Club makers and test laboratories need to hit the same shot hundreds of times to compare clubs and balls. People cannot repeat a swing closely enough. They need a floor-standing robot with one arm that swings a real golf club at a teed ball.

The robot stands in a dry indoor test room, behind a gate. The ball sits on a separate tee table of adjustable height. A separate console gives the start, stop and reset signals. If the mains fail in mid-swing, the machine must not damage itself. An operator must be able to change clubs without tools.

This is a middle-priced laboratory machine. The maker is a small machine builder with a fabrication and machining shop, and has the usual suppliers of castings, mouldings, printed parts, drives and electronics.

| Need | Target or limit |
|---|---|
| Yearly volume | 10 |
| Head speed with a driver | at least 45 m/s |
| Clubs | standard men's grip, up to 0.5 kg |
| Driver's pull along its shaft at full speed | 400 N |
| Swing | club in line with the arm and face square at the ball; wrist cocked and face opened by about 90° when the arm is 150° back |
| Free play of the face angle | at most 0.5° |
| Swing plane to the floor | adjustable, 50 to 60° |
| Height adjustment, powered | at least 150 mm |
| Ball above the floor, driver | 0.5 to 0.9 m |
| Duty | one swing every 30 s |
| Emergency stop from full speed | within half a turn of the arm |
| Supply | three-phase 200 V, 3 kW |
| Base on the floor | within 2.0 × 1.8 m; concrete, may be drilled |
| Mass | at most 1,200 kg |

---

**What a 50 m/s swing does to the machine**

I size the swing a little above the target: 1,200°/s at the arm, or 21 rad/s. The wrist adds its own turn. With the arm 0.688 m long and the driver's sole 1.068 m beyond the wrist, the head moves at 20.94 × (0.688 + 1.617 × 1.068) = 50.6 m/s.

A 0.2 kg driver head then pulls 0.2 × (0.688 × 21² + 1.068 × 33.9²) = 306 N. Shaft and grip bring the pull to about 400 N. Some 4 kg of parts at the wrist add 1.2 kN and the arm about 0.5 kN, so the hub feels roughly 2.1 kN. That force turns with the arm and shapes everything below it.

**One motor or three**

A motor each for arm, wrist and club roll would make the swing programmable. But every kilogram at the wrist adds 0.3 kN of pull and 0.47 kg m² of inertia, and live cables would have to swing. The brief asks for one fixed relation between arm, wrist and face, and gears can hold that. I use one motor and carry no electrics on the arm. The price is that the release of the wrist cannot be tuned without new gears.

**Gears that copy a wrist**

A 37-tooth steel sun is keyed to a shaft that does not turn. A 60-tooth planet rolls round it as the arm swings, and a 1:1 toothed belt takes its motion to the wrist. At 150° of arm the wrist is cocked 150 × 37/60 = 92.5°. A 1:2 pair would give only 75°.

For the roll, a 45-tooth gear fixed to the arm drives a 30-tooth pinion on the club carrier, and a 20:30 bevel pair turns the club's spindle. Together they give 1:1 with the wrist, so the face opens by the same 92.5°.

The planet and both roll gears are cast nylon. The planet would weigh about 3.2 kg in steel and weighs about 0.5 kg in nylon. Metal flanges with steel dowels take the torque into the nylon, so no key bears on it.

Play at the face adds up as follows: 0.12 mm at the planet's 75 mm radius is 0.09°, the roll gears give 0.15° and the bevels 0.15°. The gears together give 0.4°; the wrist belt's teeth and the keys add to it.

**Torque at the arm**

Reaching 21 rad/s within 167° needs 21²/(2 × 2.9) = 76 rad/s². I estimate the inertia at 3.8 kg m²: driver 1.3, wrist parts 1.9, arm and rotor 0.6. That asks for about 290 N m.

A direct motor of that torque would be very large for 200 rpm. A gearbox would bring its own play. A 3 kW servomotor with 48 N m rated and 143 N m peak, through a 24:56 toothed belt, gives 108 and 320 N m at the arm, with 4% allowed for losses. It turns at 467 rpm, inside its 600. With 0.53 s of hard work every 30 s, the mean load is 300 × √(0.53/30) = 40 N m.

The peak pulls 320/0.089 = 3,600 N in the 75 mm AT10 belt, whose 11 teeth in mesh bear 4,900 N. The motor pulley is overhung, so the motor is ordered with a front bearing for 4.5 kN.

The hub runs on two 6008 bearings on the fixed 40 mm shaft of 42CrMo4. With 4.5 kN of belt force 44 mm out from the front plate and the swing's 2.1 kN about 170 mm out, the shaft sees 550 N m, or about 90 MPa.

**The arm and the club's grip**

The arm is two 7075 plates 36 mm apart, with the wrist belt between them. Posts tie them into a stiff ladder, and windows take out weight.

The club lies in two half liners bored to the grip's taper. Its pull wedges the grip tighter, and a rib in the chuck's shell keys the liners. Two cam levers close the chuck without tools. The spindle stands 49 mm above the carrier, so the levers clear it by 1.9 mm through a whole turn. This matters because the arm has no end stop and may run on when the mains fail.

**Setting plane and height**

The head turns in two flanged bearing units on a 35 mm shaft, and a handwheel screw, Tr20 × 4, sets it from 45 to 65°. The screw acts at 134 mm from the pivot at most, so its 0.2 mm of end play would become at least 1 mm at the club's plane, 683 mm out. Two clamped braces therefore hold the head once it is set.

For height, a casing slides in a welded stand on acetal strips. At full lift 305 mm of strip is still inside the stand. A Tr24 × 5 jack screw, driven by chain from a gear motor, gives 190 mm of stroke at 5 mm/s, of which the limit switches leave 176 mm. With about a third of the work arriving, the motor's 4 N m through 2:1 lifts 3.2 kN, against about 2.1 kN of weight. Two star knobs lock the casing.

**Keeping the feet down**

With the plane at 50°, the swing pushes forward with 2.1 × cos 50° = 1.35 kN, 1.53 m above the plinth. That is 2.1 kN m of tipping, while the weight above the plinth holds back only about 1.6 kN m. The rear drums would lift.

Rather than add dead weight, I hold the stand's legs to a plinth of welded box tube, which is anchored to the floor. The rear drums are held by M20 studs with a nut on either side of the 20 mm deck, and the front legs by screwed-down posts. The plinth is 570 mm high, since without it a driver on a 60° plane would run into the floor with the lift at zero.

**Making ten a year**

Ten machines do not repay moulds or casting patterns. Stand, casing and head are laser-cut S235 plate, welded, with ribs round them. Seats that set the gears are turned or milled. The liners are printed in PA12, as each grip size needs its own taper. Motors, belts, pulleys, bevels, bearings, rod ends and switchgear are bought.

**Cables and stopping**

A box on the stand's front holds drive, contactors, safety relay and relay board. Motor, encoder and sensor cables run in a bow behind the jack, up the casing and into the head's open back, with slack for lift and tilt.

A stop brakes the swing through the drive, then removes power after 0.5 s and waits for a reset. From 1,200°/s, 320 N m on 3.8 kg m² takes 0.25 s and 150°. Without mains, the spring brake gives 50 × 56/24 = 117 N m and alone needs more than a turn. The drive's dynamic brake helps it.

**Assembly and service**

The plinth is anchored first, then the stand with its jack, then the casing from above. The head, the front plate with shaft and motor, the arm and the carrier follow in that order. The sun goes on last at the hub, so the arm comes off forwards. A rear hatch opens the way to jack and connectors. Both belts go on slack and are drawn tight by rollers on studs.

**Check against the brief**

- Head speed: 50.6 m/s by gearing and motor speed; torque rests on estimated inertia, to be tested.
- Clubs: a standard grip fits, and two levers change the club without tools. The hold against a driver's 400 N is to be tested. Full speed is missed with the heaviest clubs: a 0.5 kg iron would pull about 500 N at full arm speed, so the controller's setting for heavy clubs ends at 90%, or 1,080°/s, which leaves 0.81 × 500 = 405 N. A wrong setting could throw the club, so the chuck must first hold 2 × 500 = 1,000 N in a pull test.
- Wrist and face: met, 92.5° each at 150° back and 0° at the ball, once the club is set square in its liners.
- Face play: missed. The gears alone take 0.4° of the 0.5° when new, and belt, keys, wear and twist add to it. They will not fit into 0.1°, which is only 0.06 mm at the wrist pulley's 33 mm radius, so the roll pinion must be split and sprung against its own play, which frees 0.15° at the cost of some friction. Its spring, and whether the one half that then drives can bear the club's whip, are still to be worked out. Whether the rest keeps within the 0.25° then left must be measured.
- Plane: met, 45 to 65°. Height: met, 176 mm under power.
- Ball height: met, 0.53 m at 60° and 0.80 m at 50°, with the lift at zero; at 50° the lift may rise 100 mm before the ball passes 0.9 m.
- Duty: met for the motor, 40 against 108 N m.
- Emergency stop: not shown yet. Braking takes about 150°, which leaves 30°, or 0.025 s at full speed, for the delay of relay and drive, the arm's weight and any error in the inertia. These must be worked out and the stop tested; if it overruns, the swing must slow toward 45 m/s, where braking takes 150 × (45/50.6)² = 119°. Run-on after a mains failure: to be tested.
- Supply: met only as a rated load, 200 V and 3 kW; each swing peaks near 290 × 21 = 6 kW at the arm for a moment, with the losses of belt, motor and drive on top. Can the buyer's supply give that?
- Base: met, 1,746 × 1,540 mm over deck and floor plates. Mass: met by estimate, about 1,080 kg (plinth 640, stand with box and braces 230, casing, head and arm 210); to be weighed.
- Volume: met, as ten a year need no moulds or patterns. Cost: not costed, so a middle price is still open until parts and hours are priced.

Weak spots: the main belt's roller is only 26 mm across, which bends the belt hard. The club's whip after the strike may reach 96 N m at the wrist, or 96/0.033 = 2,900 N in the wrist belt, above its steady rating. It also puts 96/0.075 = 1,280 N on the nylon planet's teeth; their fatigue strength must be worked out, and planet and sun both widened if they fall short. Both belts are wearing parts. A torn main belt takes the arm's only brake with it; a torn wrist belt lets the club flail. The front plate has no room for a roller as large as an AT10 belt wants on its back, so the motor must slide in slots to tighten the belt, and the roller go; the 10 teeth then in mesh still bear 4,900 × 10/11 = 4,450 N. How the motor is clamped and drawn down is still to be worked out, as its screws sit inside the head and the front frame leaves only 1.5 mm below its flange. The wrist belt must widen until its rating covers 2,900 N, which moves the arm's plates apart and adds weight at the wrist, so torque and stopping angle must be worked out again. No switch senses the height locks, so a lift against a shut knob is only limited in current and tripped. Each knob needs a switch, not in the model yet, that bars the lift while it is shut and the swing while it is open. Gears and belts run open, so the gate is essential, and its switch acts as a stop.

**Before a club flies at full speed**

The model that follows still has the small roller, the narrow wrist belt and the solid pinion. All three, the planet's teeth, the knobs' switches, the pull test and the emergency stop's test hold up its release.

design.py (build123d, millimetres) builds the pieces and their assembly, and ends with product, the parts list, where each made piece names the folder of its shop programs. Its other words: bodies: what moves as one, the first standing still; joins: how the copies of a body hold; joints: a tree, each at 0 in the pose drawn; stops: copies that meet at the end of a range; loops: pins that close a linkage; couples: gears, screws, belts and cables; cables: drawn only; order: each copy with the way it comes from, and how far; show: about six seconds of the product at work; stands: false if it is held, hung or bolted down; mounted: what a wall, door or bench holds; yearly: how many are made in a year; spec: the ratings, loads, sizes and flows of such a product; drives: what moves each axis; tools: tool points with their payload; tolerances: datums, sizes and fits that matter, by piece. Part 1 of 5:

FILE: design.py
"""Golf swing testing robot: one servomotor swings the arm, and gears derive wrist cock and shaft roll from it.

The tee table, the launch monitor and the console stand apart from the robot and are left out.
"""

from math import acos, asin, atan, atan2, cos, degrees, dist, hypot, pi, radians, sin, sqrt, tan

from build123d import *


UP, DOWN, LEFT, RIGHT, FRONT, BACK = (0, 0, 1), (0, 0, -1), (-1, 0, 0), (1, 0, 0), (0, -1, 0), (0, 1, 0)
STANDING = (Align.CENTER, Align.CENTER, Align.MIN)
SIDES = (-1, 1)  # left, right


def polar(radius, angle, centre=(0, 0)):
    return centre[0] + radius * cos(radians(angle)), centre[1] + radius * sin(radians(angle))


def bolt_circle(diameter, count, start=0, centre=(0, 0)):
    return [polar(diameter / 2, start + 360 * k / count, centre) for k in range(count)]


def four(x, y):
    return [(x, y), (-x, y), (-x, -y), (x, -y)]


def level(points, z):
    return [(x, y, z) for x, y in points]


def facing(point, way):
    """A place whose z axis points along way."""
    return Plane(origin=point, z_dir=way).location


def point_in(place, *point):
    return (place * Pos(*point)).position


def way_in(place, way):
    return point_in(place, *way) - place.position


def centres(pitch, count, teeth, radii):
    """The distance between two wheels at which a belt or chain of count pitches is taut."""
    c = pitch * count / 2
    for _ in range(20):
        a = asin((radii[0] - radii[1]) / c)
        c = pitch * (count - teeth[0] * (0.5 + a / pi) - teeth[1] * (0.5 - a / pi)) / (2 * cos(a))
    return c


# ---- Standard parts
PITCH = {3: 0.5, 4: 0.7, 5: 0.8, 6: 1, 8: 1.25, 10: 1.5, 12: 1.75, 16: 2, 20: 2.5, 24: 3}  # ISO 261 coarse
CLEAR = {3: 3.4, 4: 4.5, 5: 5.5, 6: 6.6, 8: 9, 10: 11, 12: 13.5, 16: 18}  # ISO 273
CAP_HEAD = {3: (5.5, 2.5), 4: (7, 3), 5: (8.5, 4), 6: (10, 5), 8: (13, 6), 10: (16, 8), 12: (18, 10)}  # ISO 4762: head, socket
SUNK_HEAD = 2.24  # ISO 10642: head over thread diameter
WASHER = {6: (6.4, 12, 1.6), 8: (8.4, 16, 1.6), 16: (17, 30, 3), 20: (21, 37, 3)}  # ISO 7089: bore, outside, thickness
HEXAGON = {4: (7, 2.8, 3.2), 6: (10, 4, 5.2), 8: (13, 5.3, 6.8), 10: (16, 6.4, 8.4), 12: (18, 7.5, 10.8), 16: (24, 10, 14.8), 20: (30, 12.5, 18)}  # ISO 4017, 4032: flats, head, nut
KEY = {12: (4, 4, 2.5), 15: (5, 5, 3), 20: (6, 6, 3.5), 30: (8, 7, 4), 40: (12, 8, 5), 42: (12, 8, 5)}  # DIN 6885 A by shaft: width, height, seat depth
BEARING = {608: (8, 22, 7), 6000: (10, 26, 8), 6002: (15, 32, 9), 6004: (20, 42, 12), 6005: (25, 47, 12), 6008: (40, 68, 15), 6808: (40, 52, 7), 6901: (12, 24, 6), 6904: (20, 37, 9)}  # ISO 15
LEAD = 0.5  # lead-in chamfer
SLIP = 0.03  # off a shaft or spigot that is pushed in by hand
PRESS, PIN_PRESS = 0.012, 0.02  # interference of a bearing and of a pin
SEAT = {number: (outside - PRESS, width) for number, (_, outside, width) in BEARING.items()}  # close to M6
SHIM = 0.5  # between the inner rings of a pair of bearings; chosen from 0.1 to 1 at assembly, to match the span of the outer rings
END_WASHER, SMALL_WASHER, SHAFT_CAP = (25, 5, 6), (20, 4, 4), (48, 7, 8)  # diameter, thickness, screw

# ---- Plinth
PLINTH_X, PLINTH_Y, PLINTH_MID, PLINTH_H = 862, 672, -30, 570  # half sizes of the frame, its middle in y, height
DECK_T, DECK_OVER = 20, (11, 6)
POST, RAIL_H, TUBE_WALL, TUBE_R = 100, 50, 6, 9  # frame of box tube
SOLE_L, SOLE_W, SOLE_T, SOLE_X, SOLE_Y = 355, 220, 20, 687, 660
ANCHORS = [(-140, -80), (140, -80)]
POST_H = PLINTH_H - DECK_T - SOLE_T
LOW_RAIL_Z = 110
PANEL_T, PANEL_TOP, PANEL_LOW, NOTCH_X, NOTCH_Z = 2, 548, 15, 350, 56
SCREW_ROWS = (528, 301, 75)
FRONT_SCREWS = [240 * k - 840 for k in range(8)]
SIDE_SCREWS = [240 * k - 600 for k in range(6)]

# ---- Base and stand
BASE_Z, BASE_T, BASE_TAIL = 640, 12, (90, 410)  # top of the base plate; its tail carries the lift motor
STAND_X, STAND_Y, STAND_H, STAND_T = 156, 236, 660, 5
RIB_T, RIB_W, RIB_GAP = 6, 30, 0.4  # the gap, a side, lets a rib pass over its welded box
STAND_RIBS = (1060, 1148, 1293)
LEG_T, LEG_H, LEG_R = 15, 140, 28
LEG_X = STAND_X + LEG_T / 2
LEG_BENDS = ((-160, -35, 650), (225, 30, 490))  # front, rear: y of the bend, heading, distance to the drum's axis
LEG_BOLTS = [(y, z) for y in (-105, 35, 175) for z in (-42, 42)]
NUT_PLATE, NUT_PLATE_RELIEF = (360, 130, 12), 12  # it is welded to the rear wall too, which takes the rear leg's twist
DRUM_D, DRUM_WALL, DRUM_Z, DRUM_H, DRUM_END, DRUM_SPIGOT = 244, 5, 584, 206, 8, 3
DRUMS = [(side * x, y) for side in SIDES for x, y in (polar(far, heading, (LEG_X, y0)) for y0, heading, far in LEG_BENDS)]
FRONT_DRUMS, REAR_DRUMS = DRUMS[::2], DRUMS[1::2]
# The swing pulls the robot forward, so each rear drum is levelled and held down on a stud through the deck, with a nut on either side
LEVEL_STUD, LEVEL_HOLE, LEVEL_NUT_H, DRUM_BOSS_H = (20, 90), 26, 10, 20
HOLD_AT, HOLD_BAR, HOLD_FOOT, HOLD_SCREWS = 335, 40, (90, 54, 8), [(-32, 0), (32, 0)]
LUG_T, LUG_EYE = 15, (398, 78, 760)  # the brace's lower eye: along the leg, ahead of it, height
KNOB_Y, KNOB_Z, KNOB_BOSS, KNOB_STUD = -170, (1264, 1032), (22, 14), 40

# ---- Sliding casing
STRIP_W, STRIP_T, STRIP_TOP, STRIP_X, STRIP_Y, STRIP_LEAD = 25, 10, 1370, 72, 145, 30  # acetal, on the stand's unpainted, greased inside; the foot is bevelled
STRIP_SHIM, GUIDE_PLAY, STRIP_SINK = 1, 0.15, 6.5  # each shim is chosen from 0 to 2 thick to suit the two weldments
STRIP_SCREWS, STRIP_HOLE = (40, 240, 440), 6  # above the casing's floor
LOCK_BAR = (20, 10, 470)  # steel track for the knobs' tips
CASING_X, CASING_Y = (half - STAND_T - GUIDE_PLAY - STRIP_T - STRIP_SHIM for half in (STAND_X, STAND_Y))
CASING_Z, FLOOR_T, CHEEK_T, WALL_T = 825, 10, 6, 5  # floor
FRONT_WALL_TOP, REAR_WALL_TOP, CHEEK_FRONT_TOP, CHEEK_R = 1445, 1640, 1520, 78
PIVOT_Y, PIVOT_Z, PIVOT_D, PIVOT_L = -30, 1635, 35, 396
UNIT_D, UNIT_SPIGOT, UNIT_T, UNIT_BOLTS = 135, 90, 11, bolt_circle(110, 4, 45)  # UCFC207
PAD_D, PAD_T = 140, 12
SLANT, SLANT_RIB_L, SLANT_RIB_Y, SLANT_RIBS, SLANT_RIB_W = 50, 250, -262, (1402, 1348), 24
NAME_PLATE = (334, 50, 2)
REAR_RIBS, SHORT_RIBS, REAR_RIB_FROM, SHORT_RIB_FROM = (1428, 1478, 1528), (1578, 1628), 15, 55
LIFT = (-20, 170)  # stroke; at its lower end 25 stays free for fingers under the slant rib

# ---- Jack and its chain
JACK_D, JACK_PITCH, JACK_JOURNAL, JACK_SHANK = 24, 5, 20, 30  # ISO 2904 Tr24 x 5, greased through the hatch
JACK_FLATS = (24, 700, 725)  # across, from, to: a spanner through the hatch winds the lift by hand
JACK_HOUSING = (56, 620, 667)  # diameter, bottom, top
JACK_FLANGE, JACK_SCREWS = (96, 10), bolt_circle(76, 4, 45)
THRUST_Z, THRUST, THRUST_SEAT = 663, (20, 35, 10), 35.3  # 51104; its lower washer centres itself
JACK_NUT_D, JACK_NUT_L, JACK_NUT_FLANGE, JACK_NUT_SCREWS = 50, 40, (90, 12), bolt_circle(72, 4, 45)
JACK_NUT_Z = CASING_Z - FLOOR_T - JACK_NUT_FLANGE[1]
JACK_TOP = JACK_NUT_Z + JACK_NUT_L + LIFT[1]
SPROCKET_Z, SPROCKET_L, SPROCKET_T = 590, 27, 5.3
CHAIN_PITCH, CHAIN_ROLLER, CHAIN_LINKS, CHAIN_TEETH = 9.525, 6.35, 94, (30, 15)  # ISO 606 06B-1
CHAIN_RADII = [CHAIN_PITCH / 2 / sin(pi / n) for n in CHAIN_TEETH]
LIFT_MOTOR_Y = centres(CHAIN_PITCH, CHAIN_LINKS, CHAIN_TEETH, CHAIN_RADII)
LIFT_MOTOR_SCREWS, LIFT_MOTOR_H, LIFT_SHAFT = bolt_circle(104, 4, 45), 190, 15
PAN_X, PAN_Z, PAN_FRONT, PAN_T, PAN_END_T = 58, 576, -150, 2, 5  # the chain's guard slides on from the rear
PAN_SCREWS = [(side * 45, BASE_Z - BASE_T / 2) for side in SIDES]

# ---- Head: x across, y up the swing plane, z forward along the arm's axis, from the tilt pivot
PLANE, PLANES = 54, (45, 65)  # the swing plane's angle to the floor; its range
HEAD_X, HEAD_TOP, HEAD_LOW, HEAD_REAR, HEAD_T = 123, 200, -247, -160, 6
ROOF_REAR, BELLY_REAR = -60, -10
FACE, FACE_T, FRAME_T, FRAME_PLAY = 452, 20, 25, 0.2
MOUTH = FACE - FACE_T
SHELL_SCREW_Z, SHELL_SCREW_Y, SHELL_SCREW_X = 414, (84, -21, -145), 60
FACE_SCREWS = [(-105, y) for y in SHELL_SCREW_Y] + [(side * SHELL_SCREW_X, y) for side in SIDES for y in (-234, 182)] + [(105, y) for y in SHELL_SCREW_Y]
FACE_SINK = 7
FACE_DOWEL, FACE_DOWELS, EYE_THREAD = (10, 35), [(-105, 135), (105, -195)], 8  # dowels set the plate on its frame; an eye bolt in its top edge lifts it
FINS, FIN_W, FIN_TOP = (346, 272, 198), 38, 10
HANDLE_Y, HANDLE_Z, HANDLE_L, HANDLE_H = 170, 106, 120, 32
PIVOT_BOSS = (60, 96, 133)  # diameter, from, to in x
PIVOT_SET_X = 106
TYPE_PLATE, TYPE_PLATE_AT, TYPE_SCREWS = (50, 18, 2), (-86, 2), [(-19, 0), (19, 0)]
HUB_Y = 90

# ---- Tilt screw
CROSS_PIN_D, CROSS_FLAT, CROSS_FLAT_L, NUT_PIN_L = 36, 14, 32, 80
TILT_D, TILT_PITCH, TILT_END, TILT_SHANK = 20, 4, 15, 25  # ISO 2904 Tr20 x 4; it lies between the cheeks and is drawn plain
HEAD_PIN, NUT_PIN, TILT_LUG_X, TILT_LUG_T = (-95, -95), (180, 1650), 25, 12
TILT_LUG_SCREWS = (1562, 1597, 1615)
WHEEL_AT, WHEEL_D, WHEEL_HUB = 365, 160, 24


def head_at(plane):
    return Location((0, PIVOT_Y, PIVOT_Z), (plane, 0, 0))


def pin_to_pin(plane):
    return Vector(0, *NUT_PIN) - point_in(head_at(plane), 0, *HEAD_PIN)


TILT_THREAD = (round(pin_to_pin(PLANES[1]).length - CROSS_FLAT, 1), round(pin_to_pin(PLANES[0]).length + CROSS_FLAT, 1))

# ---- Main drive
BELT_FIT = 1  # off each centre distance: a belt goes on with 2 of slack, which its tensioner takes up
MAIN_PITCH, MAIN_TEETH, MAIN_BELT, MAIN_BELT_W, MAIN_BELT_Z = 10, (56, 24), 86, 75, 458  # ISO 17396 75 AT10 860
MAIN_TOOTH = (0.91, 1.1, [(3.65, 0), (2.5, 2.5)])  # pitch line to land, to back; half a tooth (along, depth)
MAIN_RADII = [n * MAIN_PITCH / 2 / pi for n in MAIN_TEETH]
MOTOR_Y = HUB_Y - centres(MAIN_PITCH, MAIN_BELT, MAIN_TEETH, MAIN_RADII) + BELT_FIT
MOTOR_FLANGE, MOTOR_SPIGOT, MOTOR_BOLTS, MOTOR_SHAFT, MOTOR_L = (180, 20), 114.3, bolt_circle(200, 4, 45), (42, 113), 330  # JEM 180 flange; length
MOTOR_PULLEY_Z, MOTOR_PULLEY_L, MOTOR_PASS = 453, 90, 86
BOSS_REAR, BOSS_D, BOSS_SPIGOT, BOSS_FLANGE, BOSS_SCREWS = 342, 76, 60, (120, 15), bolt_circle(100, 6)
SHAFT_D, SUN_BORE = 40, 30
HUB_FROM, HUB_TO, HUB_D, HUB_COLLAR, HUB_SCREWS = 458, 599, 90, 132, bolt_circle(110, 8, 11)
PULLEY_Z, FLANGE_Z, FLANGE_D, FLANGE_T = 456, 535, 197, 3
SENSOR_Y, SENSOR_TOP = -20, 507
IDLER_Y, IDLER_BEARING, IDLER_ROW, IDLER_IN = -88, 6000, 10, 15  # the roller, a row of ball bearings, presses the belt in; its studs have 5 more
IDLER_D = BEARING[IDLER_BEARING][1]
TENSION_BASE_T, TENSION_POST, TENSION_POST_X, TENSION_STUDS = 6, (25, 35, 87), 104, (495, 525)
MAIN_FORK = dict(length=91, cheek=5, thick=20, nose=8, throat=15, back=27, pin=10, stud=12)
MAIN_FORK_STUDS = [z - FACE for z in TENSION_STUDS]
BELT_LEAN = asin((MAIN_RADII[0] - MAIN_RADII[1]) / (HUB_Y - MOTOR_Y))
IDLER_X = (MAIN_RADII[1] + MAIN_TOOTH[1] + IDLER_D / 2 - IDLER_IN + (IDLER_Y - MOTOR_Y) * sin(BELT_LEAN)) / cos(BELT_LEAN)

# ---- Arm: x from hub to wrist, z as in the head
ARM_ANGLE, SWING = -167, (-170, 180)  # as drawn and range, from straight down the plane, where arm and club line up
MODULE, SUN_TEETH, PLANET_TEETH, GEAR_Z, GEAR_T = 2.5, 37, 60, 609, 25
BACKLASH, BEVEL_BACKLASH = 0.06, 0.04  # off each gear; the nylon is conditioned in room air before its teeth are cut
PLANET_X = MODULE * (SUN_TEETH + PLANET_TEETH) / 2
M8_PITCH, WRIST_TEETH, WRIST_BELT, WRIST_BELT_W = 8, (26, 26), 168, 25  # ISO 13050 1344-8M-25
WRIST_TRACK, WRIST_RIM = 28, 1.5  # between the pulleys' flanges; their thickness
M8_TOOTH = (0.69, 1.55, [(2.9, 0), (2.2, 2), (0.95, 3.2)])
WRIST_RADII = [n * M8_PITCH / 2 / pi for n in WRIST_TEETH]
ARM_L = PLANET_X + centres(M8_PITCH, WRIST_BELT, WRIST_TEETH, WRIST_RADII) - BELT_FIT
PULLEY_LAG = degrees(BELT_FIT / WRIST_RADII[0])  # of the planet's pulley behind the wrist's
REAR_Z, GAP_Z, PLATE_Z, ARM_TOP = 550, 556, 592, 600  # faces of the two plates
ARM_GAP = PLATE_Z - GAP_Z
HUB_R, WRIST_R, ARM_EDGE = 73, 58, [(130, 73, 120), (200, 54, 120), (ARM_L, 50)]
RUNG = 115.5
ARM_POSTS, ARM_POST_D = [(180 + RUNG * k, side * 43) for k in range(5) for side in SIDES], 10
WINDOWS, WINDOW = [(180 + RUNG * (k + 0.5), 0) for k in range(4)], (90, 64, 14)
GUARD_R, GUARD_SCREWS = 42, [polar(50, a) for a in (-70, 0, 70)]
SUN_TOP, SUN_HUB, SUN_SET_Z, SUN_SET = 641, 68, 637, (4, 16)
PLANET_PILOT, PLANET_FLANGE, PLANET_SCREWS, PLANET_SINK = 22, (54, 607, 617), bolt_circle(35, 6), 6
PLANET_DOWEL, PLANET_DOWELS = (5, 20), bolt_circle(42, 6, 30)  # they carry the torque
CUP_D, CUP_FLANGE, CUP_L, CUP_SCREWS = 44, (68, 5), 11, bolt_circle(56, 4, 45)
HOUSING_D, HOUSING_FLANGE, HOUSING_TOP, ROLL_GEAR_SCREWS = 56, (80, 4), 619, bolt_circle(69, 4, 45)
HOUSING_SCREWS, ROLL_DOWEL, ROLL_DOWELS = bolt_circle(69, 4), (4, 14), bolt_circle(69, 2, 22.5)  # the housing is screwed metal to metal; dowels hold its gear
LIP = 2
WRIST_FLANGE, WRIST_PILOT, CARRIER_SCREWS = (50, 620), 20, bolt_circle(38, 6)
CARRIER_DOWEL, CARRIER_DOWELS = (5, 14), bolt_circle(40, 6, 30)  # they carry the torque, which reverses as the club whips after the strike
ARM_SHAFT = 20
ARM_IDLER_BEARING, ARM_IDLER_ROW, ARM_IDLER_IN = 608, 4, 22  # as the main belt's; its studs have 9 more
ARM_IDLER_D = BEARING[ARM_IDLER_BEARING][1]
ARM_IDLER_Y = WRIST_RADII[0] + M8_TOOTH[1] + ARM_IDLER_D / 2 - ARM_IDLER_IN
TAB_X, TAB_Y, TAB_SKEW = 216, 43, 8  # the tensioner is turned about the middle of its screws, so that its studs lie in line with the belt's push
TAB_T, TAB_SCREWS, TAB_POST, TAB_POST_Y, TAB_STUDS = 8, [(-12, TAB_Y), (12, TAB_Y)], (10, 20, 44), 78, (566, 582)
TAB_ON_ARM = Pos(TAB_X, TAB_Y) * Rot(Z=-TAB_SKEW) * Pos(0, -TAB_Y)
ARM_IDLER_REACH = (TAB_Y - ARM_IDLER_Y) / cos(radians(TAB_SKEW))
ARM_IDLER_X = TAB_X - ARM_IDLER_REACH * sin(radians(TAB_SKEW))
ARM_FORK = dict(length=35, cheek=3, thick=16, nose=7, throat=12.5, back=23, pin=8, stud=6)
ARM_FORK_Z = GAP_Z + (ARM_GAP - ARM_FORK["length"]) / 2
ARM_FORK_STUDS = [z - ARM_FORK_Z for z in TAB_STUDS]

# ---- Club carrier: x from the wrist along the club, z as in the head
WRIST_RATIO = SUN_TEETH / PLANET_TEETH
WRIST_ANGLE = WRIST_RATIO * ARM_ANGLE
ROLL_MODULE, ROLL_TEETH, ROLL_PINION_TEETH, ROLL_PINION_Z, ROLL_TOP, ROLL_SINK = 2, 45, 30, 606, 621, 8
ROLL_PINION_BORE = 15
ROLL_FLANGE, ROLL_PINION_DOWELS = (40, ROLL_TOP + 4), bolt_circle(32, 4, 45)  # diameter, top; its dowels drive the nylon pinion
ROLL_GEAR_Z = ARM_TOP + HOUSING_FLANGE[1]
ROLL_X = -ROLL_MODULE * (ROLL_TEETH + ROLL_PINION_TEETH) / 2
BEVEL_TEETH, BEVEL_FACE, BEVEL_PINION, BEVEL_GEAR = (20, 30), 11, (22, 37), (15, 33)  # front and back faces from the apex
CARRIER_Z, CARRIER_T, CARRIER_BOSS, CARRIER_R = 626, 8, (32, 19), 45
SPINDLE_Z = 683  # the chuck's levers clear the carrier through a whole turn, so the arm can run on when the mains fail
SPINDLE_H = SPINDLE_Z - CARRIER_Z - CARRIER_T
TIP = dict(x=-109, thick=18, half=20, screws=7, dowels=16, bearing=6002, lip=26)
NOSE = dict(x=107, thick=14, half=32, screws=14, dowels=26, bearing=6808, lip=48)

# ---- Spindle and club: z along the club, y toward its toe, x the way its face looks
SPINDLE_D, SPINDLE_FROM, BUTT = 52, -46, -35
GRIP = [(d, BUTT + z) for d, z in ((28, 0), (25.5, 15), (23, 50), (20, 130), (17, 260))]  # a standard men's grip: diameter, place
# Two half liners, bored to the grip's taper, are laid round it and go in with it through the mouth; each size of grip has its pair
CHUCK_BORE, MOUTH_BORE, LINER_GAP = 32, 34, 1
TONGUE, TONGUE_X, TONGUE_Z = (4, 6, 12), 13, 60  # each liner's tongue lies in the other's notch
JAW, JAW_GAP, SQUEEZE = (-22, 98), 1.5, 0.8  # the shell closes the liners, which squeeze the grip's rubber by a tenth
BANDS, BAND_W, BAND_D, EAR_X, EAR_H, BAND_SCREW_X = (-18, 74), 20, 60, 39, 14, 33
STRAP_HOLE = 6.5  # the upper strap tips 5 degrees on its screw when its lever opens
CATCH_Z, CATCH_W, CATCH_DEPTH, CATCH_FROM, CATCH_PLAY = BANDS[1] + BAND_W / 2, 8, 1.2, 12, 0.3  # a rib in the shell's crown keys the liners against pull and roll
CAM_WASHER, CAM_R, CAM_THROW, CAM_PAST, CAM_PIN = 1.5, 6.8, 3, 0.3, 4  # open, the ears rise 6 and the shell 2.6; squeeze and rib need 2.3
CAM_PIVOT = CAM_WASHER + CAM_R + CAM_THROW
FERRULE, SOLE, LIE = 990, 1068, 62

# ---- Braces
ROD_D, ROD_L, ROD_IN, ROD_THREAD = 20, 690, 47, 42
EYE_W, EYE_SPACER, EYE_L = 25, 7, 77  # rod end M20 x 1.5
BLOCK, BLOCK_Y, EYE_Z, BLOCK_SCREWS = (45, 55, 50), -225, 320, [(150, -239), (150, -211)]
CLIPS = (245, 660)

# ---- Front box: x across, y up, z out from the stand; what it holds
BOX_Z, BOX_X, BOX_Y, BOX_D, BOX_T, BACK_T, RIM_T = 850, 165, 200, 392, 2, 5, 4
BOX_SCREWS, DOOR_SCREWS = four(125, 189), four(152, 187)
EAR_T = 4
GEAR_BOXES = {  # x, y, width, height, depth
    "Servo drive": (-100, 45, 110, 250, 190),
    "Safety relay": (-15, 40, 45, 76, 110),
    "Lift protector": (-20, 144, 22, 70, 80),
    "Line filter": (-18, -68, 40, 70, 70),
    "Power supply": (68, -90, 45, 100, 110),
    "Breaker": (128, -90, 54, 85, 70),
    "Contactor": (72, 25, 45, 60, 85),
}
CONTACTOR_STEP = 55
# The fan draws room air down the stand, past the casing. It leaves by the box's floor, clear of the cloth, where the resistor lies: 250 W warm 60 m3/h by 13 K
FAN_AT, FAN_SIDE, FAN_DEPTH, FAN_BORE = (-108, -136), 80, 38, 76
FAN_SCREWS = four(35.75, 35.75)
VENT, VENT_STEP, VENT_ROW, FLOOR_VENTS = (80, 6), 16, 15, (200, 295)
RESISTOR, RESISTOR_Z = (30, 160, 60), 365
RESISTOR_SCREWS = [(0, side * (RESISTOR[1] / 2 + 7)) for side in SIDES]
GEAR_SCREWS = [(x + step, y + side * (h / 2 + 7)) for name, (x, y, w, h, d) in GEAR_BOXES.items() for step in ((0, CONTACTOR_STEP) if name == "Contactor" else (0,)) for side in SIDES]
BOARD_AT, BOARD, BOARD_SCREWS, STANDOFF = (100, 124), (116, 90, 1.6), four(53.5, 40.5), 10
SOCKETS = {"J1": (-36, -38), "J3": (-18, -38), "J4": (0, -38), "J9": (18, -38), "J10": (51, 22), "J2": (11, 38), "J5": (-15, 38), "J6": (-36, 38), "J7": (-51, 12), "J8": (-51, -12),
           "J11": (35, 38), "J12": (37, -38), "J13": (51, 7)}  # on the board
LIMIT_X, LIMIT_GAP, LIMIT_EARLY = 25, 2, 7  # the sensors switch as the casing's lower edge passes, ahead of the stops
LIMIT_Z = [CASING_Z - FLOOR_T + end - LIMIT_EARLY * side for side, end in zip(SIDES, LIFT)]
PORT_X, PORT_Z, PORT_D = -35, 692, 56
INLET_X, INLET_Z, INLET_D, CONSOLE_D = 105, 700, 32, 25  # mains and console differ in shell, insert and gender
FLOOR_PORT, LEAD_PORT, LEAD_PORT_D = (-70, 150), (50, 672), 16
EARTH_AT, BOND_AT, DOOR_EARTH, STAND_EARTH, HATCH_EARTH = (95, -172), (60, -172), (128, -172), (-45, 195), (-45, 745)
CLAMP_X, CLAMP_D, CLAMP_H, CLAMP_SCREW = 90, 22, 13.3, 19  # keeps the moving cables off the jack
# A hatch in the stand's rear carries the connectors and opens the way to cables and jack
HATCH_Y, HATCH_Z, HATCH_WAY, HATCH_LAP = STAND_Y + STAND_T, 712, (262, 104), (18, 12)
HATCH_SCREWS = [(x, HATCH_Z + z) for x, z in four(140, 45)]

# ---- Dust cloth over the box
CLOTH_T, CLOTH_REAR, CLOTH_H, CLOTH_KNEE, CLOTH_HEM = 1, -318, BOX_Z + BOX_Y - PLINTH_H, 45, 5
CLOTH_X, CLOTH_Y = BOX_X + 4, -STAND_Y - BOX_D - 10
CLOTH_FOLDS = [  # from the left rear round the front: a point of the top edge, how far the fold stands out, its tail on the deck
    ((-CLOTH_X, -250), (-55, 0), (-110, 0)),
    ((-CLOTH_X, -318), (-75, 0), (-95, 0)),
    ((-CLOTH_X, -380), (-120, -15), (-20, 0)),
    ((-CLOTH_X, -440), (-90, -10), (-25, 0)),
    ((-CLOTH_X, -500), (-112, -30), (0, 0)),
    ((-CLOTH_X, -560), (-62, -26), (0, 0)),
    ((-CLOTH_X, -610), (-42, -26), (0, 0)),
    ((2 - CLOTH_X, CLOTH_Y + 2), (-54, -58), (0, 0)),
    ((-140, CLOTH_Y), (-22, -37), (0, 0)),
    ((-95, CLOTH_Y), (-13, -52), (0, 0)),
    ((-48, CLOTH_Y), (-7, -26), (0, 0)),
    ((0, CLOTH_Y), (-5, -48), (0, 0)),
    ((48, CLOTH_Y), (0, -21), (0, 0)),
    ((95, CLOTH_Y), (13, -56), (0, 0)),
    ((140, CLOTH_Y), (18, -37), (0, 0)),
    ((CLOTH_X - 2, CLOTH_Y + 2), (45, -42), (0, 0)),
    ((CLOTH_X, -610), (35, -10), (80, -30)),
    ((CLOTH_X, -560), (65, -5), (185, -60)),
    ((CLOTH_X, -500), (45, 0), (265, -40)),
    ((CLOTH_X, -440), (80, 0), (265, -15)),
    ((CLOTH_X, -380), (45, 0), (140, -20)),
    ((CLOTH_X, -318), (48, 0), (45, 0)),
    ((CLOTH_X, -250), (40, 0), (40, 0)),
]

# ---- Places
HEAD = head_at(PLANE)
ARM = HEAD * Pos(0, HUB_Y) * Rot(Z=ARM_ANGLE - 90)
PLANET = ARM * Pos(PLANET_X, 0) * Rot(Z=WRIST_ANGLE)
PLANET_SHAFT = PLANET * Rot(Z=-PULLEY_LAG)
WRIST = ARM * Pos(ARM_L, 0)
CARRIER = WRIST * Rot(Z=WRIST_ANGLE)
ROLL = CARRIER * Pos(ROLL_X, 0) * Rot(Z=WRIST_ANGLE * ROLL_TEETH / ROLL_PINION_TEETH)
ROLL_RATIO = -ROLL_TEETH / ROLL_PINION_TEETH * BEVEL_TEETH[0] / BEVEL_TEETH[1]
CLUB_LINE = CARRIER * Plane(origin=(0, 0, SPINDLE_Z), x_dir=BACK, z_dir=RIGHT).location
SPINDLE = CLUB_LINE * Rot(Z=WRIST_ANGLE * ROLL_RATIO)
SHAFT = HEAD * Pos(0, HUB_Y) * Rot(Z=90)
MAIN_PHASE = (ARM_ANGLE - 180) / 360 * MAIN_TEETH[0] % 1  # of a pitch, from the belt's far end
MOTOR = HEAD * Pos(0, MOTOR_Y, MOUTH)
ROTOR = MOTOR * Rot(Z=(MAIN_PHASE + BELT_FIT / MAIN_PITCH + 12) * 360 / MAIN_TEETH[1] - 90)
MAIN_IDLER = HEAD * Pos(IDLER_X, IDLER_Y, FACE)
TAB = ARM * TAB_ON_ARM
ARM_IDLER = ARM * Pos(ARM_IDLER_X, ARM_IDLER_Y, ARM_FORK_Z) * Rot(Z=90 - TAB_SKEW)
TILT = Plane(origin=point_in(HEAD, 0, *HEAD_PIN), x_dir=RIGHT, z_dir=pin_to_pin(PLANE)).location
TILT_NUT = TILT * Pos(Z=pin_to_pin(PLANE).length)
LIFT_MOTOR = Pos(0, LIFT_MOTOR_Y) * Rot(Z=90)
JACK = Rot(Z=-90)
BOX = Plane(origin=(0, -STAND_Y, BOX_Z), x_dir=RIGHT, z_dir=FRONT).location
UNITS = [Plane(origin=(side * (CASING_X + PAD_T), PIVOT_Y, PIVOT_Z), x_dir=UP, z_dir=(side, 0, 0)).location for side in SIDES]
PIVOT_BOSSES = [HEAD * Plane(origin=(0, 0, 0), x_dir=(0, 1, -1), z_dir=(side, 0, 0)).location for side in SIDES]
# Along each front leg from its bend: z runs outward, y is up
FRONT_LEGS = [Pos(side * LEG_X, LEG_BENDS[0][0]) * Rot(Z=side * (90 + LEG_BENDS[0][1])) * Rot(X=90) for side in SIDES]
LOW_EYES = [leg * Pos(-side * LUG_EYE[1], LUG_EYE[2], LUG_EYE[0]) for side, leg in zip(SIDES, FRONT_LEGS)]
HOLDS = [leg * Pos(side * (LEG_T + HOLD_BAR) / 2, PLINTH_H, HOLD_AT) * Rot(X=-90) * Rot(Z=90) for side, leg in zip(SIDES, FRONT_LEGS)]
TOP_EYES = [HEAD * facing((side * (HEAD_X + BLOCK[0] + EYE_SPACER + EYE_W / 2), BLOCK_Y, EYE_Z), (side, 0, 0)) for side in SIDES]
BRACE_L = sqrt((TOP_EYES[0].position - LOW_EYES[0].position).length ** 2 - ROD_D ** 2)


def brace_place(side, low, top):
    """z along the lower rod, x outboard; the upper rod lies one diameter inboard."""
    line = (top.position - low.position).normalized()
    out = Vector(side, 0, 0) - line * (side * line.X)
    return Plane(origin=low.position, x_dir=out, z_dir=line).location * Rot(Y=degrees(atan(ROD_D / BRACE_L)))


LOW_RODS = [brace_place(*ends) for ends in zip(SIDES, LOW_EYES, TOP_EYES)]
TOP_RODS = [rod * Pos(-ROD_D, 0, BRACE_L) * Rot(X=180) for rod in LOW_RODS]
CLIP_PLACES = [rod * Pos(Z=z) for rod in LOW_RODS for z in CLIPS]

# Key seats: shaft diameter, middle along the shaft, length
BOSS_KEY, SUN_KEY, MOTOR_KEY = (SHAFT_D, 400, 70), (SUN_BORE, 620, 32), (MOTOR_SHAFT[0], 68, 70)
PULLEY_KEY, JACK_KEY = (ARM_SHAFT, GAP_Z + ARM_GAP / 2, 32), (JACK_JOURNAL, 604, 20)
WHEEL_KEY, LIFT_KEY, SPINDLE_KEY = (TILT_END, WHEEL_AT + 11, 20), (LIFT_SHAFT, 603, 14), (15, -99, 14)
ROLL_KEY = (12, 653, 10)


# ---- Sketches and features that many pieces share

def outline(*corners, plane=Plane.XY):
    """A polygon through (x, y) or (x, y, corner radius)."""
    with BuildSketch(plane) as sketch:
        with BuildLine():
            Polyline(*[c[:2] for c in corners], close=True)
        make_face()
        for x, y, radius in (c for c in corners if len(c) > 2):
            fillet(sketch.vertices().sort_by_distance((x, y, 0))[0], radius)
    return sketch.sketch


def half_section(*corners):
    """Half the section of a round piece through (diameter, z) or (diameter, z, chamfer)."""
    points, line = [Vector(c[0] / 2, c[1]) for c in corners], []
    for k, corner in enumerate(corners):
        here, neighbours = points[k], (points[k - 1], points[(k + 1) % len(points)])
        line += [here + (other - here).normalized() * corner[2] for other in neighbours] if len(corner) > 2 else [here]
    return outline(*[(p.X, p.Y) for p in line], plane=Plane.XZ)


def tube_section(bore, diameter, z0, z1, edge=0.3):
    return half_section((bore, z0, edge), (diameter, z0, edge), (diameter, z1, edge), (bore, z1, edge))


def holes(points, diameter, depth, way=DOWN, sink=0, counterbore=None, blind=False):
    """Drills from each point along way; a blind hole ends in the drill's point."""
    mouth = [(diameter, 0)]
    if sink:
        mouth = [(sink, 0), (diameter, (sink - diameter) / 2)]
    if counterbore:
        mouth = [(counterbore[0], 0), counterbore, (diameter, counterbore[1])]
    profile = half_section((0, 0), *mouth, (diameter, depth), (0, depth + 0.25 * diameter * blind))
    with Locations(*[facing(point, way) for point in points]):
        add(Solid.revolve(profile.face(), 360, Axis.Z), mode=Mode.SUBTRACT)


def sunk_holes(points, thread, depth, way=DOWN):
    holes(points, CLEAR[thread], depth, way, sink=SUNK_HEAD * thread)


def key_seat(diameter, middle, length):
    width, _, depth = KEY[diameter]
    with BuildSketch(Plane(origin=(diameter / 2 - depth, 0, middle), x_dir=UP, z_dir=RIGHT)) as seat:
        SlotOverall(length, width)
    extrude(seat.sketch, amount=depth + 1, mode=Mode.SUBTRACT)


def keyway_top(diameter):
    return diameter / 2 + KEY[diameter][1] - KEY[diameter][2] + 0.3


def keyway(diameter, z0, z1):
    with Locations((keyway_top(diameter) / 2, 0, z0)):
        Box(keyway_top(diameter), KEY[diameter][0], z1 - z0, align=STANDING, mode=Mode.SUBTRACT)


def keyed(diameter, middle, length):
    """Where the key lies on its shaft."""
    return Plane(origin=(diameter / 2 - KEY[diameter][2], 0, middle), x_dir=UP, z_dir=RIGHT).location


def flank(module, teeth, backlash):
    """Radius and half angle of a 20 degree involute tooth at its foot, middle and tip."""
    pitch_r, pressure = module * teeth / 2, radians(20)
    base_r, tip_r = pitch_r * cos(pressure), pitch_r + module
    foot_r = max(base_r, pitch_r - module)
    involute = lambda a: tan(a) - a
    return [(r, degrees((pi * module / 2 - backlash) / (2 * pitch_r) + involute(pressure) - involute(acos(base_r / r)))) for r in (foot_r, (foot_r + tip_r) / 2, tip_r)]


def gear_outline(module, teeth, z=0):
    """Spur teeth, one of them on +x."""
    side, root_r = flank(module, teeth, BACKLASH), module * (teeth / 2 - 1.25)
    root_a = side[0][1] + degrees(0.15 * module / root_r)
    rising, falling = ([polar(r, hand * a) for r, a in side] for hand in SIDES)
    with BuildSketch() as tooth:
        with BuildLine():
            ThreePointArc(*rising)
            ThreePointArc(rising[-1], (side[-1][0], 0), falling[-1])
            ThreePointArc(*falling)
            Polyline(falling[0], polar(root_r - 0.05, root_a), polar(root_r - 0.05, -root_a), rising[0])
        make_face()
    with BuildSketch(Plane.XY.offset(z)) as sketch:
        Circle(root_r)
        with PolarLocations(0, teeth):
            add(tooth.sketch)
    return sketch.sketch


def wraps(wheels):
    """Each wheel (x, y, pitch radius) of an anticlockwise loop, with the heading on which the belt reaches it and the angle it turns there. A roller on the back has a negative radius."""
    leaves = [degrees(atan2(v - y, u - x) + asin((r - s) / hypot(u - x, v - y))) for (x, y, r), (u, v, s) in zip(wheels, wheels[1:] + wheels[:1])]
    return [(wheel, leaves[k - 1], (leaves[k] - leaves[k - 1]) % 360 - 360 * (wheel[2] < 0)) for k, wheel in enumerate(wheels)]


def on_wheel(wheel, heading, inward=0):
    return polar(wheel[2] - inward, heading - 90, wheel)


def stretches(wheels):
    """For each wheel the length of the belt on it, and of the straight run after it."""
    return [(radians(turn) * wheel[2], dist(on_wheel(wheel, reach + turn), on_wheel(following, reach + turn))) for (wheel, reach, turn), following in zip(wraps(wheels), wheels[1:] + wheels[:1])]


def on_loop(wheels, s, inward=0):
    """A point beside the pitch line, s on from where it reaches the first wheel."""
    s %= sum(map(sum, stretches(wheels)))
    for (wheel, reach, turn), (arc, run) in zip(wraps(wheels), stretches(wheels)):
        if s <= arc + run:
            return polar(max(s - arc, 0), reach + turn, on_wheel(wheel, reach + degrees(min(s, arc) / wheel[2]), inward))
        s -= arc + run


def loop_outline(wheels, outward):
    arcs = [[on_wheel(wheel, reach + share * turn, -outward) for share in (0, 0.5, 1)] for wheel, reach, turn in wraps(wheels)]
    with BuildSketch() as sketch:
        with BuildLine():
            for k, arc in enumerate(arcs):
                ThreePointArc(*arc)
                Line(arcs[k - 1][2], arc[0])
        make_face()
    return sketch.sketch


def pulley_outline(pitch, teeth, tooth, z=0):
    """Grooves for a toothed belt, one of them on +x."""
    radius = teeth * pitch / 2 / pi - tooth[0]
    half = [(radius + 1, tooth[2][0][0] + 0.6)] + [(radius - 1.15 * depth, along + 0.25) for along, depth in tooth[2]]
    with BuildSketch(Plane.XY.offset(z)) as sketch:
        Circle(radius)
        with PolarLocations(0, teeth):
            Polygon(*half, *[(x, -y) for x, y in reversed(half)], align=None, mode=Mode.SUBTRACT)
    return sketch.sketch


def u_outline(inner, outer, back, throat, tip, radius, taper=0):
    """A rib round three sides of a box, open toward +y."""
    return outline((-outer, back, radius), (outer, back, radius), (outer, tip - taper, 3), (inner, tip), (inner, throat), (-inner, throat), (-inner, tip), (-outer, tip - taper, 3))


# ---- Plinth

def box_section(width, height):
    with BuildSketch() as sketch:
        RectangleRounded(width, height, TUBE_R)
        RectangleRounded(width - 2 * TUBE_WALL, height - 2 * TUBE_WALL, TUBE_R - TUBE_WALL, mode=Mode.SUBTRACT)
    return sketch.sketch


def make_sole_plate():
    with BuildPart() as plate:
        extrude(outline(*[(x, y, 5) for x, y in four(SOLE_L / 2, SOLE_W / 2)]), amount=SOLE_T, dir=UP)
        holes(level(ANCHORS, SOLE_T), 20, SOLE_T)
    return plate.part


def make_right_post():
    with BuildPart() as post:
        extrude(box_section(POST, POST), amount=POST_H)
        holes([(FRONT_SCREWS[-1] - PLINTH_X + POST / 2, -POST / 2, z - SOLE_T) for z in SCREW_ROWS], 6, TUBE_WALL, BACK)
        holes([(POST / 2, SIDE_SCREWS[0] + PLINTH_Y - POST / 2, z - SOLE_T) for z in SCREW_ROWS], 6, TUBE_WALL, LEFT)
    return post.part


def make_left_post():
    with BuildPart() as post:
        mirror(make_right_post(), about=Plane.YZ)
    return post.part


def rail(half, screws):
    with BuildPart() as tube:
        extrude(box_section(POST, RAIL_H), amount=half - POST, both=True)
        if screws:
            holes([(POST / 2, SCREW_ROWS[0] - PLINTH_H + DECK_T + RAIL_H / 2, z) for z in screws[1:-1]], 6, TUBE_WALL, LEFT)
    return tube.part


def make_long_rail():
    return rail(PLINTH_X, FRONT_SCREWS)


def make_short_rail():
    return rail(PLINTH_Y, SIDE_SCREWS)


def make_long_tie():
    return rail(PLINTH_X, [])


def make_short_tie():
    return rail(PLINTH_Y, [])


def make_deck():
    with BuildPart() as deck:
        extrude(outline(*[(x, y + PLINTH_MID, 3) for x, y in four(PLINTH_X + DECK_OVER[0], PLINTH_Y + DECK_OVER[1])]), amount=DECK_T, dir=UP)
        holes([point_in(hold, x, y, DECK_T - PLINTH_H) for hold in HOLDS for x, y in HOLD_SCREWS], 10, DECK_T)
        holes(level(REAR_DRUMS, DECK_T), LEVEL_HOLE, DECK_T)
    return deck.part


def panel_screws(row):
    return [(x, SCREW_ROWS[0]) for x in row] + [(x, z) for x in (row[0], row[-1]) for z in SCREW_ROWS[1:]]


def make_front_panel():
    half = [(NOTCH_X, PANEL_LOW, 2), (NOTCH_X, NOTCH_Z, 2), (PLINTH_X + PANEL_T, NOTCH_Z, 2), (PLINTH_X + PANEL_T, PANEL_TOP, 2)]
    with BuildPart() as panel:
        extrude(outline(*half, *[(-x, y, r) for x, y, r in reversed(half)]), amount=PANEL_T, dir=UP)
        holes(level(panel_screws(FRONT_SCREWS), PANEL_T), 8, PANEL_T)
    return panel.part


def make_side_panel():
    with BuildPart() as panel:
        extrude(outline((-PLINTH_Y, NOTCH_Z, 2), (PLINTH_Y, NOTCH_Z, 2), (PLINTH_Y, PANEL_TOP, 2), (-PLINTH_Y, PANEL_TOP, 2)), amount=PANEL_T, dir=UP)
        holes(level(panel_screws(SIDE_SCREWS), PANEL_T), 8, PANEL_T)
    return panel.part


# ---- Base and stand

def make_base_plate():
    half = [(STAND_X + LEG_T, -STAND_Y, 10), (STAND_X + LEG_T, STAND_Y + 12, 10), (BASE_TAIL[0], STAND_Y + 12, 20), (*BASE_TAIL, 20)]
    with BuildPart() as plate:
        extrude(outline(*half, *[(-x, y, r) for x, y, r in reversed(half)]), amount=BASE_T, dir=UP)
        holes([(0, 0, BASE_T)], JACK_HOUSING[0] + 1, BASE_T)
        holes(level(JACK_SCREWS, BASE_T), 8, BASE_T)
        holes([(CLAMP_X + CLAMP_SCREW, 0, BASE_T)], 5, BASE_T)
        holes([(*STAND_EARTH, BASE_T)], 4, BASE_T)
        holes([(x, BASE_TAIL[1], BASE_T / 2) for x, _ in PAN_SCREWS], 5, 12, FRONT, blind=True)
        with BuildSketch():  # the lift motor slides in slots to tighten the chain
            with Locations((0, LIFT_MOTOR_Y)):
                SlotCenterToCenter(8, 54, rotation=90)
                with Locations(*LIFT_MOTOR_SCREWS):
                    SlotCenterToCenter(8, CLEAR[8], rotation=90)
        extrude(amount=BASE_T, mode=Mode.SUBTRACT)
    return plate.part


def stand_wall(half, *openings):
    """One of four plates that are welded at the corners; openings are (points, diameter), with heights as in the machine."""
    with BuildPart() as wall:
        Box(2 * half, STAND_H, STAND_T, align=(Align.CENTER, Align.MIN, Align.MIN))
        for points, diameter in openings:
            holes([(x, z - BASE_Z, STAND_T) for x, z in points], diameter, STAND_T)
    return wall.part


LEG_HOLES = [(y, BASE_Z + LEG_H / 2 + z) for y, z in LEG_BOLTS], CLEAR[12]


def make_left_stand_side():
    return stand_wall(STAND_Y - STAND_T, LEG_HOLES)


def make_right_stand_side():
    return stand_wall(STAND_Y - STAND_T, LEG_HOLES, ([(KNOB_Y, z) for z in KNOB_Z], CLEAR[10]))


def stand_front(way):
    """One half of the front, which has a seam up its middle."""
    with BuildPart() as half:
        add(stand_wall(STAND_X, ([(x, BOX_Z + y) for x, y in BOX_SCREWS], 5), ([(LIMIT_X, z) for z in LIMIT_Z], 12), ([(PORT_X, PORT_Z)], PORT_D), ([(FAN_AT[0], BOX_Z + FAN_AT[1])], FAN_BORE)))
        split(bisect_by=Plane(origin=(0, 0, 0), z_dir=way))
    return half.part


def make_left_stand_front():
    return stand_front(LEFT)


def make_right_stand_front():
    return stand_front(RIGHT)


def make_stand_rear():
    with BuildPart() as wall:
        add(stand_wall(STAND_X, (HATCH_SCREWS, 5)))
        with BuildSketch():
            with Locations((0, HATCH_Z - BASE_Z)):
                RectangleRounded(*HATCH_WAY, 12)
        extrude(amount=STAND_T, mode=Mode.SUBTRACT)
    return wall.part


def make_stand_hatch():
    with BuildPart() as hatch:
        with BuildSketch():
            with Locations((0, HATCH_Z)):
                RectangleRounded(*[way + 2 * lap for way, lap in zip(HATCH_WAY, HATCH_LAP)], 8)
        extrude(amount=STAND_T)
        holes(level(HATCH_SCREWS, STAND_T), CLEAR[5], STAND_T)
        for side, d in zip(SIDES, (INLET_D, CONSOLE_D)):
            holes([(side * INLET_X, INLET_Z, STAND_T)], d + 0.5, STAND_T)
        holes([(*LEAD_PORT, STAND_T)], LEAD_PORT_D, STAND_T)
        holes([(*HATCH_EARTH, STAND_T)], 4, STAND_T)
    return hatch.part


def make_nut_plate():
    rear = STAND_Y - STAND_T
    with BuildPart() as plate:
        with BuildSketch():
            with Locations((rear, 0)):
                RectangleRounded(*NUT_PLATE[:2], 2, align=(Align.MAX, Align.CENTER))
            with Locations(*[(rear, z - BASE_Z - LEG_H / 2) for x, z in HATCH_SCREWS if x > 0]):  # room for the hatch's screws
                Circle(NUT_PLATE_RELIEF / 2, mode=Mode.SUBTRACT)
        extrude(amount=NUT_PLATE[2])
        holes(level(LEG_BOLTS, NUT_PLATE[2]), 12, NUT_PLATE[2])
    return plate.part


def make_stand_rib():
    with BuildPart() as rib:
        with BuildSketch():
            RectangleRounded(2 * (STAND_X + RIB_W), 2 * (STAND_Y + RIB_W), 25)
            with Locations((RIB_GAP, RIB_GAP)):  # it lies against the front and the left wall
                Rectangle(2 * (STAND_X + RIB_GAP), 2 * (STAND_Y + RIB_GAP), mode=Mode.SUBTRACT)
        extrude(amount=RIB_T)
    return rib.part


def make_knob_boss():
    with BuildPart() as boss:
        revolve(tube_section(10, KNOB_BOSS[0], 0, KNOB_BOSS[1], LEAD), Axis.Z)
    return boss.part


def make_leg():
    """One flat bar from the front drum along the stand to the rear drum."""
    faces = []
    for side, radius in ((1, LEG_R), (-1, LEG_R + LEG_T)):
        ends, bends = [], []
        for y, heading, far in LEG_BENDS:
            turn = -90 if heading > 0 else 90
            ends.append(polar(side * LEG_T / 2, heading + turn, polar(far - DRUM_D / 2, heading, (LEG_X, y))))
            bends.append((LEG_X + side * LEG_T / 2, y + side * LEG_T / 2 * tan(radians(heading + turn) / 2), radius))
        faces += [ends[0], *bends, ends[1]][::side]
    with BuildPart() as leg:
        extrude(outline(*faces), amount=LEG_H / 2, both=True)
        holes([(STAND_X, y, z) for y, z in LEG_BOLTS], CLEAR[12], LEG_T, RIGHT)
    return leg.part


def make_drum_tube():
    with BuildPart() as tube:
        with BuildSketch():
            Circle(DRUM_D / 2)
            Circle(DRUM_D / 2 - DRUM_WALL, mode=Mode.SUBTRACT)
        extrude(amount=DRUM_H - 2 * DRUM_END)
    return tube.part


def drum_end(*middle):
    spigot = DRUM_D - 2 * DRUM_WALL - 1
    with BuildPart() as end:
        revolve(half_section((spigot, -DRUM_SPIGOT, 1), (spigot, 0), (DRUM_D, 0), (DRUM_D, DRUM_END, 4), *middle), Axis.Z)
    return end.part

def make_drum_lid():
    return drum_end((0, DRUM_END), (0, -DRUM_SPIGOT))


def make_drum_floor():
    return drum_end((20, DRUM_END, LEAD), (20, DRUM_END - DRUM_BOSS_H, LEAD), (44, DRUM_END - DRUM_BOSS_H, LEAD), (44, -DRUM_SPIGOT))  # a boss with M20 for the levelling foot or stud


def make_hold_down_post():
    with BuildPart() as post:
        Box(HOLD_BAR, HOLD_BAR, BASE_Z + LEG_H - PLINTH_H - HOLD_FOOT[2], align=STANDING)
    return post.part


def make_hold_down_foot():
    with BuildPart() as foot:
        with BuildSketch():
            RectangleRounded(*HOLD_FOOT[:2], 8)
        extrude(amount=HOLD_FOOT[2])
        holes(level(HOLD_SCREWS, HOLD_FOOT[2]), 12, HOLD_FOOT[2])
    return foot.part


def make_brace_lug():
    root = LUG_EYE[1] - LEG_T / 2
    with BuildPart() as lug:
        extrude(outline((-22, -22, 20), (root, -70), (root, 20), (-22, 20, 19)), amount=LUG_T / 2, both=True)
        holes([(0, 0, LUG_T / 2)], 20.5, LUG_T)
    return lug.part


# ---- Jack; heights as in the machine

def make_jack_housing():
    (d, low, top), (flange, thick), (seat, width) = JACK_HOUSING, JACK_FLANGE, SEAT[6004]
    with BuildPart() as housing:
        revolve(half_section((seat, low, LEAD), (d, low, LEAD), (d, BASE_Z), (flange, BASE_Z, LEAD), (flange, BASE_Z + thick, LEAD), (d, BASE_Z + thick), (d, top, LEAD),
                             (THRUST_SEAT, top, LEAD), (THRUST_SEAT, THRUST_Z), (24, THRUST_Z), (24, low + width + 2), (37, low + width + 2), (37, low + width), (seat, low + width)), Axis.Z)
        holes(level(JACK_SCREWS, BASE_Z), CLEAR[8], thick, UP)
    return housing.part


def make_jack_screw():
    low, seat, stop = SPROCKET_Z, THRUST_Z + THRUST[2], JACK_NUT_Z + LIFT[0]
    with BuildPart() as screw:
        revolve(half_section((0, low), (JACK_JOURNAL + PRESS, low, LEAD), (JACK_JOURNAL + PRESS, seat), (JACK_SHANK, seat, LEAD), (JACK_SHANK, stop, LEAD),
                             (18, stop), (18, stop + 2 * JACK_PITCH), (JACK_D, stop + 2 * JACK_PITCH), (JACK_D, JACK_TOP, 3), (0, JACK_TOP)), Axis.Z)
        across, start, end = JACK_FLATS
        with Locations(*[(0, side * (across / 2 + 5), start) for side in SIDES]):
            Box(JACK_SHANK, 10, end - start, align=STANDING, mode=Mode.SUBTRACT)
        key_seat(*JACK_KEY)
        holes([(0, 0, low)], END_WASHER[2], 16, UP, blind=True)
        holes([(0, 0, JACK_TOP)], SHAFT_CAP[2], 20, blind=True)
    return screw.part


def make_jack_nut():
    flange, thick = JACK_NUT_FLANGE
    with BuildPart() as nut:
        revolve(half_section((JACK_D, 0, LEAD), (flange, 0, LEAD), (flange, thick, LEAD), (JACK_NUT_D, thick), (JACK_NUT_D, JACK_NUT_L, LEAD), (JACK_D, JACK_NUT_L, LEAD)), Axis.Z)
        holes(level(JACK_NUT_SCREWS, 0), 8, thick, UP)
    return nut.part


def make_chain_guard():
    x, t, top = PAN_X, PAN_T, BASE_Z - BASE_T - 1
    with BuildPart() as pan:
        extrude(outline((-x, top), (-x, PAN_Z, 2 * t), (x, PAN_Z, 2 * t), (x, top), (x - t, top), (x - t, PAN_Z + t, t), (t - x, PAN_Z + t, t), (t - x, top)), amount=BASE_TAIL[1] - PAN_FRONT, dir=UP)
    return pan.part


def make_chain_guard_front():
    with BuildPart() as front:
        Box(2 * PAN_X, BASE_Z - BASE_T - PAN_Z, PAN_END_T, align=(Align.CENTER, Align.MIN, Align.MIN))
    return front.part


def make_chain_guard_end():
    x = PAN_X + 4
    with BuildPart() as end:
        extrude(outline((-x, PAN_Z - 3, 5), (x, PAN_Z - 3, 5), (x, BASE_Z + 4, 5), (-x, BASE_Z + 4, 5)), amount=PAN_END_T, dir=UP)
        holes(level(PAN_SCREWS, PAN_END_T), CLEAR[5], PAN_END_T)
    return end.part


def spacer(bore, diameter, length):
    with BuildPart() as ring:
        revolve(tube_section(bore, diameter, 0, length), Axis.Z)
    return ring.part


def make_jack_spacer():
    """It leaves end play, so that the radial bearing takes no thrust."""
    return spacer(JACK_JOURNAL + 0.2, 26, JACK_HOUSING[1] - SPROCKET_Z - SPROCKET_L - 0.4)


def end_disc(diameter, thick, thread):
    with BuildPart() as disc:
        revolve(half_section((0, 0), (diameter, 0, 0.3), (diameter, thick, 1), (0, thick)), Axis.Z)
        sunk_holes([(0, 0, thick)], thread, thick)
    return disc.part


def make_end_washer():
    return end_disc(*END_WASHER)


def make_small_end_washer():
    return end_disc(*SMALL_WASHER)


def make_shaft_cap():
    return end_disc(*SHAFT_CAP)


# ---- Sliding casing; cheek and lug are drawn about their pivots

def make_cheek():
    front, rear, low = -CASING_Y - PIVOT_Y, CASING_Y - PIVOT_Y, CASING_Z - PIVOT_Z
    shoulders = (rear, REAR_WALL_TOP - PIVOT_Z), (front, CHEEK_FRONT_TOP - PIVOT_Z)
    touch = [polar(CHEEK_R, degrees(atan2(y, x) + hand * acos(CHEEK_R / hypot(x, y)))) for (x, y), hand in zip(shoulders, (1, -1))]
    with BuildPart() as cheek:
        with BuildSketch():
            with BuildLine():
                Polyline(touch[1], shoulders[1], (front, low), (rear, low), shoulders[0], touch[0])
                ThreePointArc(touch[0], (0, CHEEK_R), touch[1])
            make_face()
        extrude(amount=CHEEK_T, dir=UP)
        holes([(0, 0, CHEEK_T)], 50, CHEEK_T)
        holes(level(UNIT_BOLTS, CHEEK_T), CLEAR[12], CHEEK_T)
        holes([(side * STRIP_Y - PIVOT_Y, low + z, CHEEK_T) for side in SIDES for z in STRIP_SCREWS], 5, CHEEK_T)
    return cheek.part
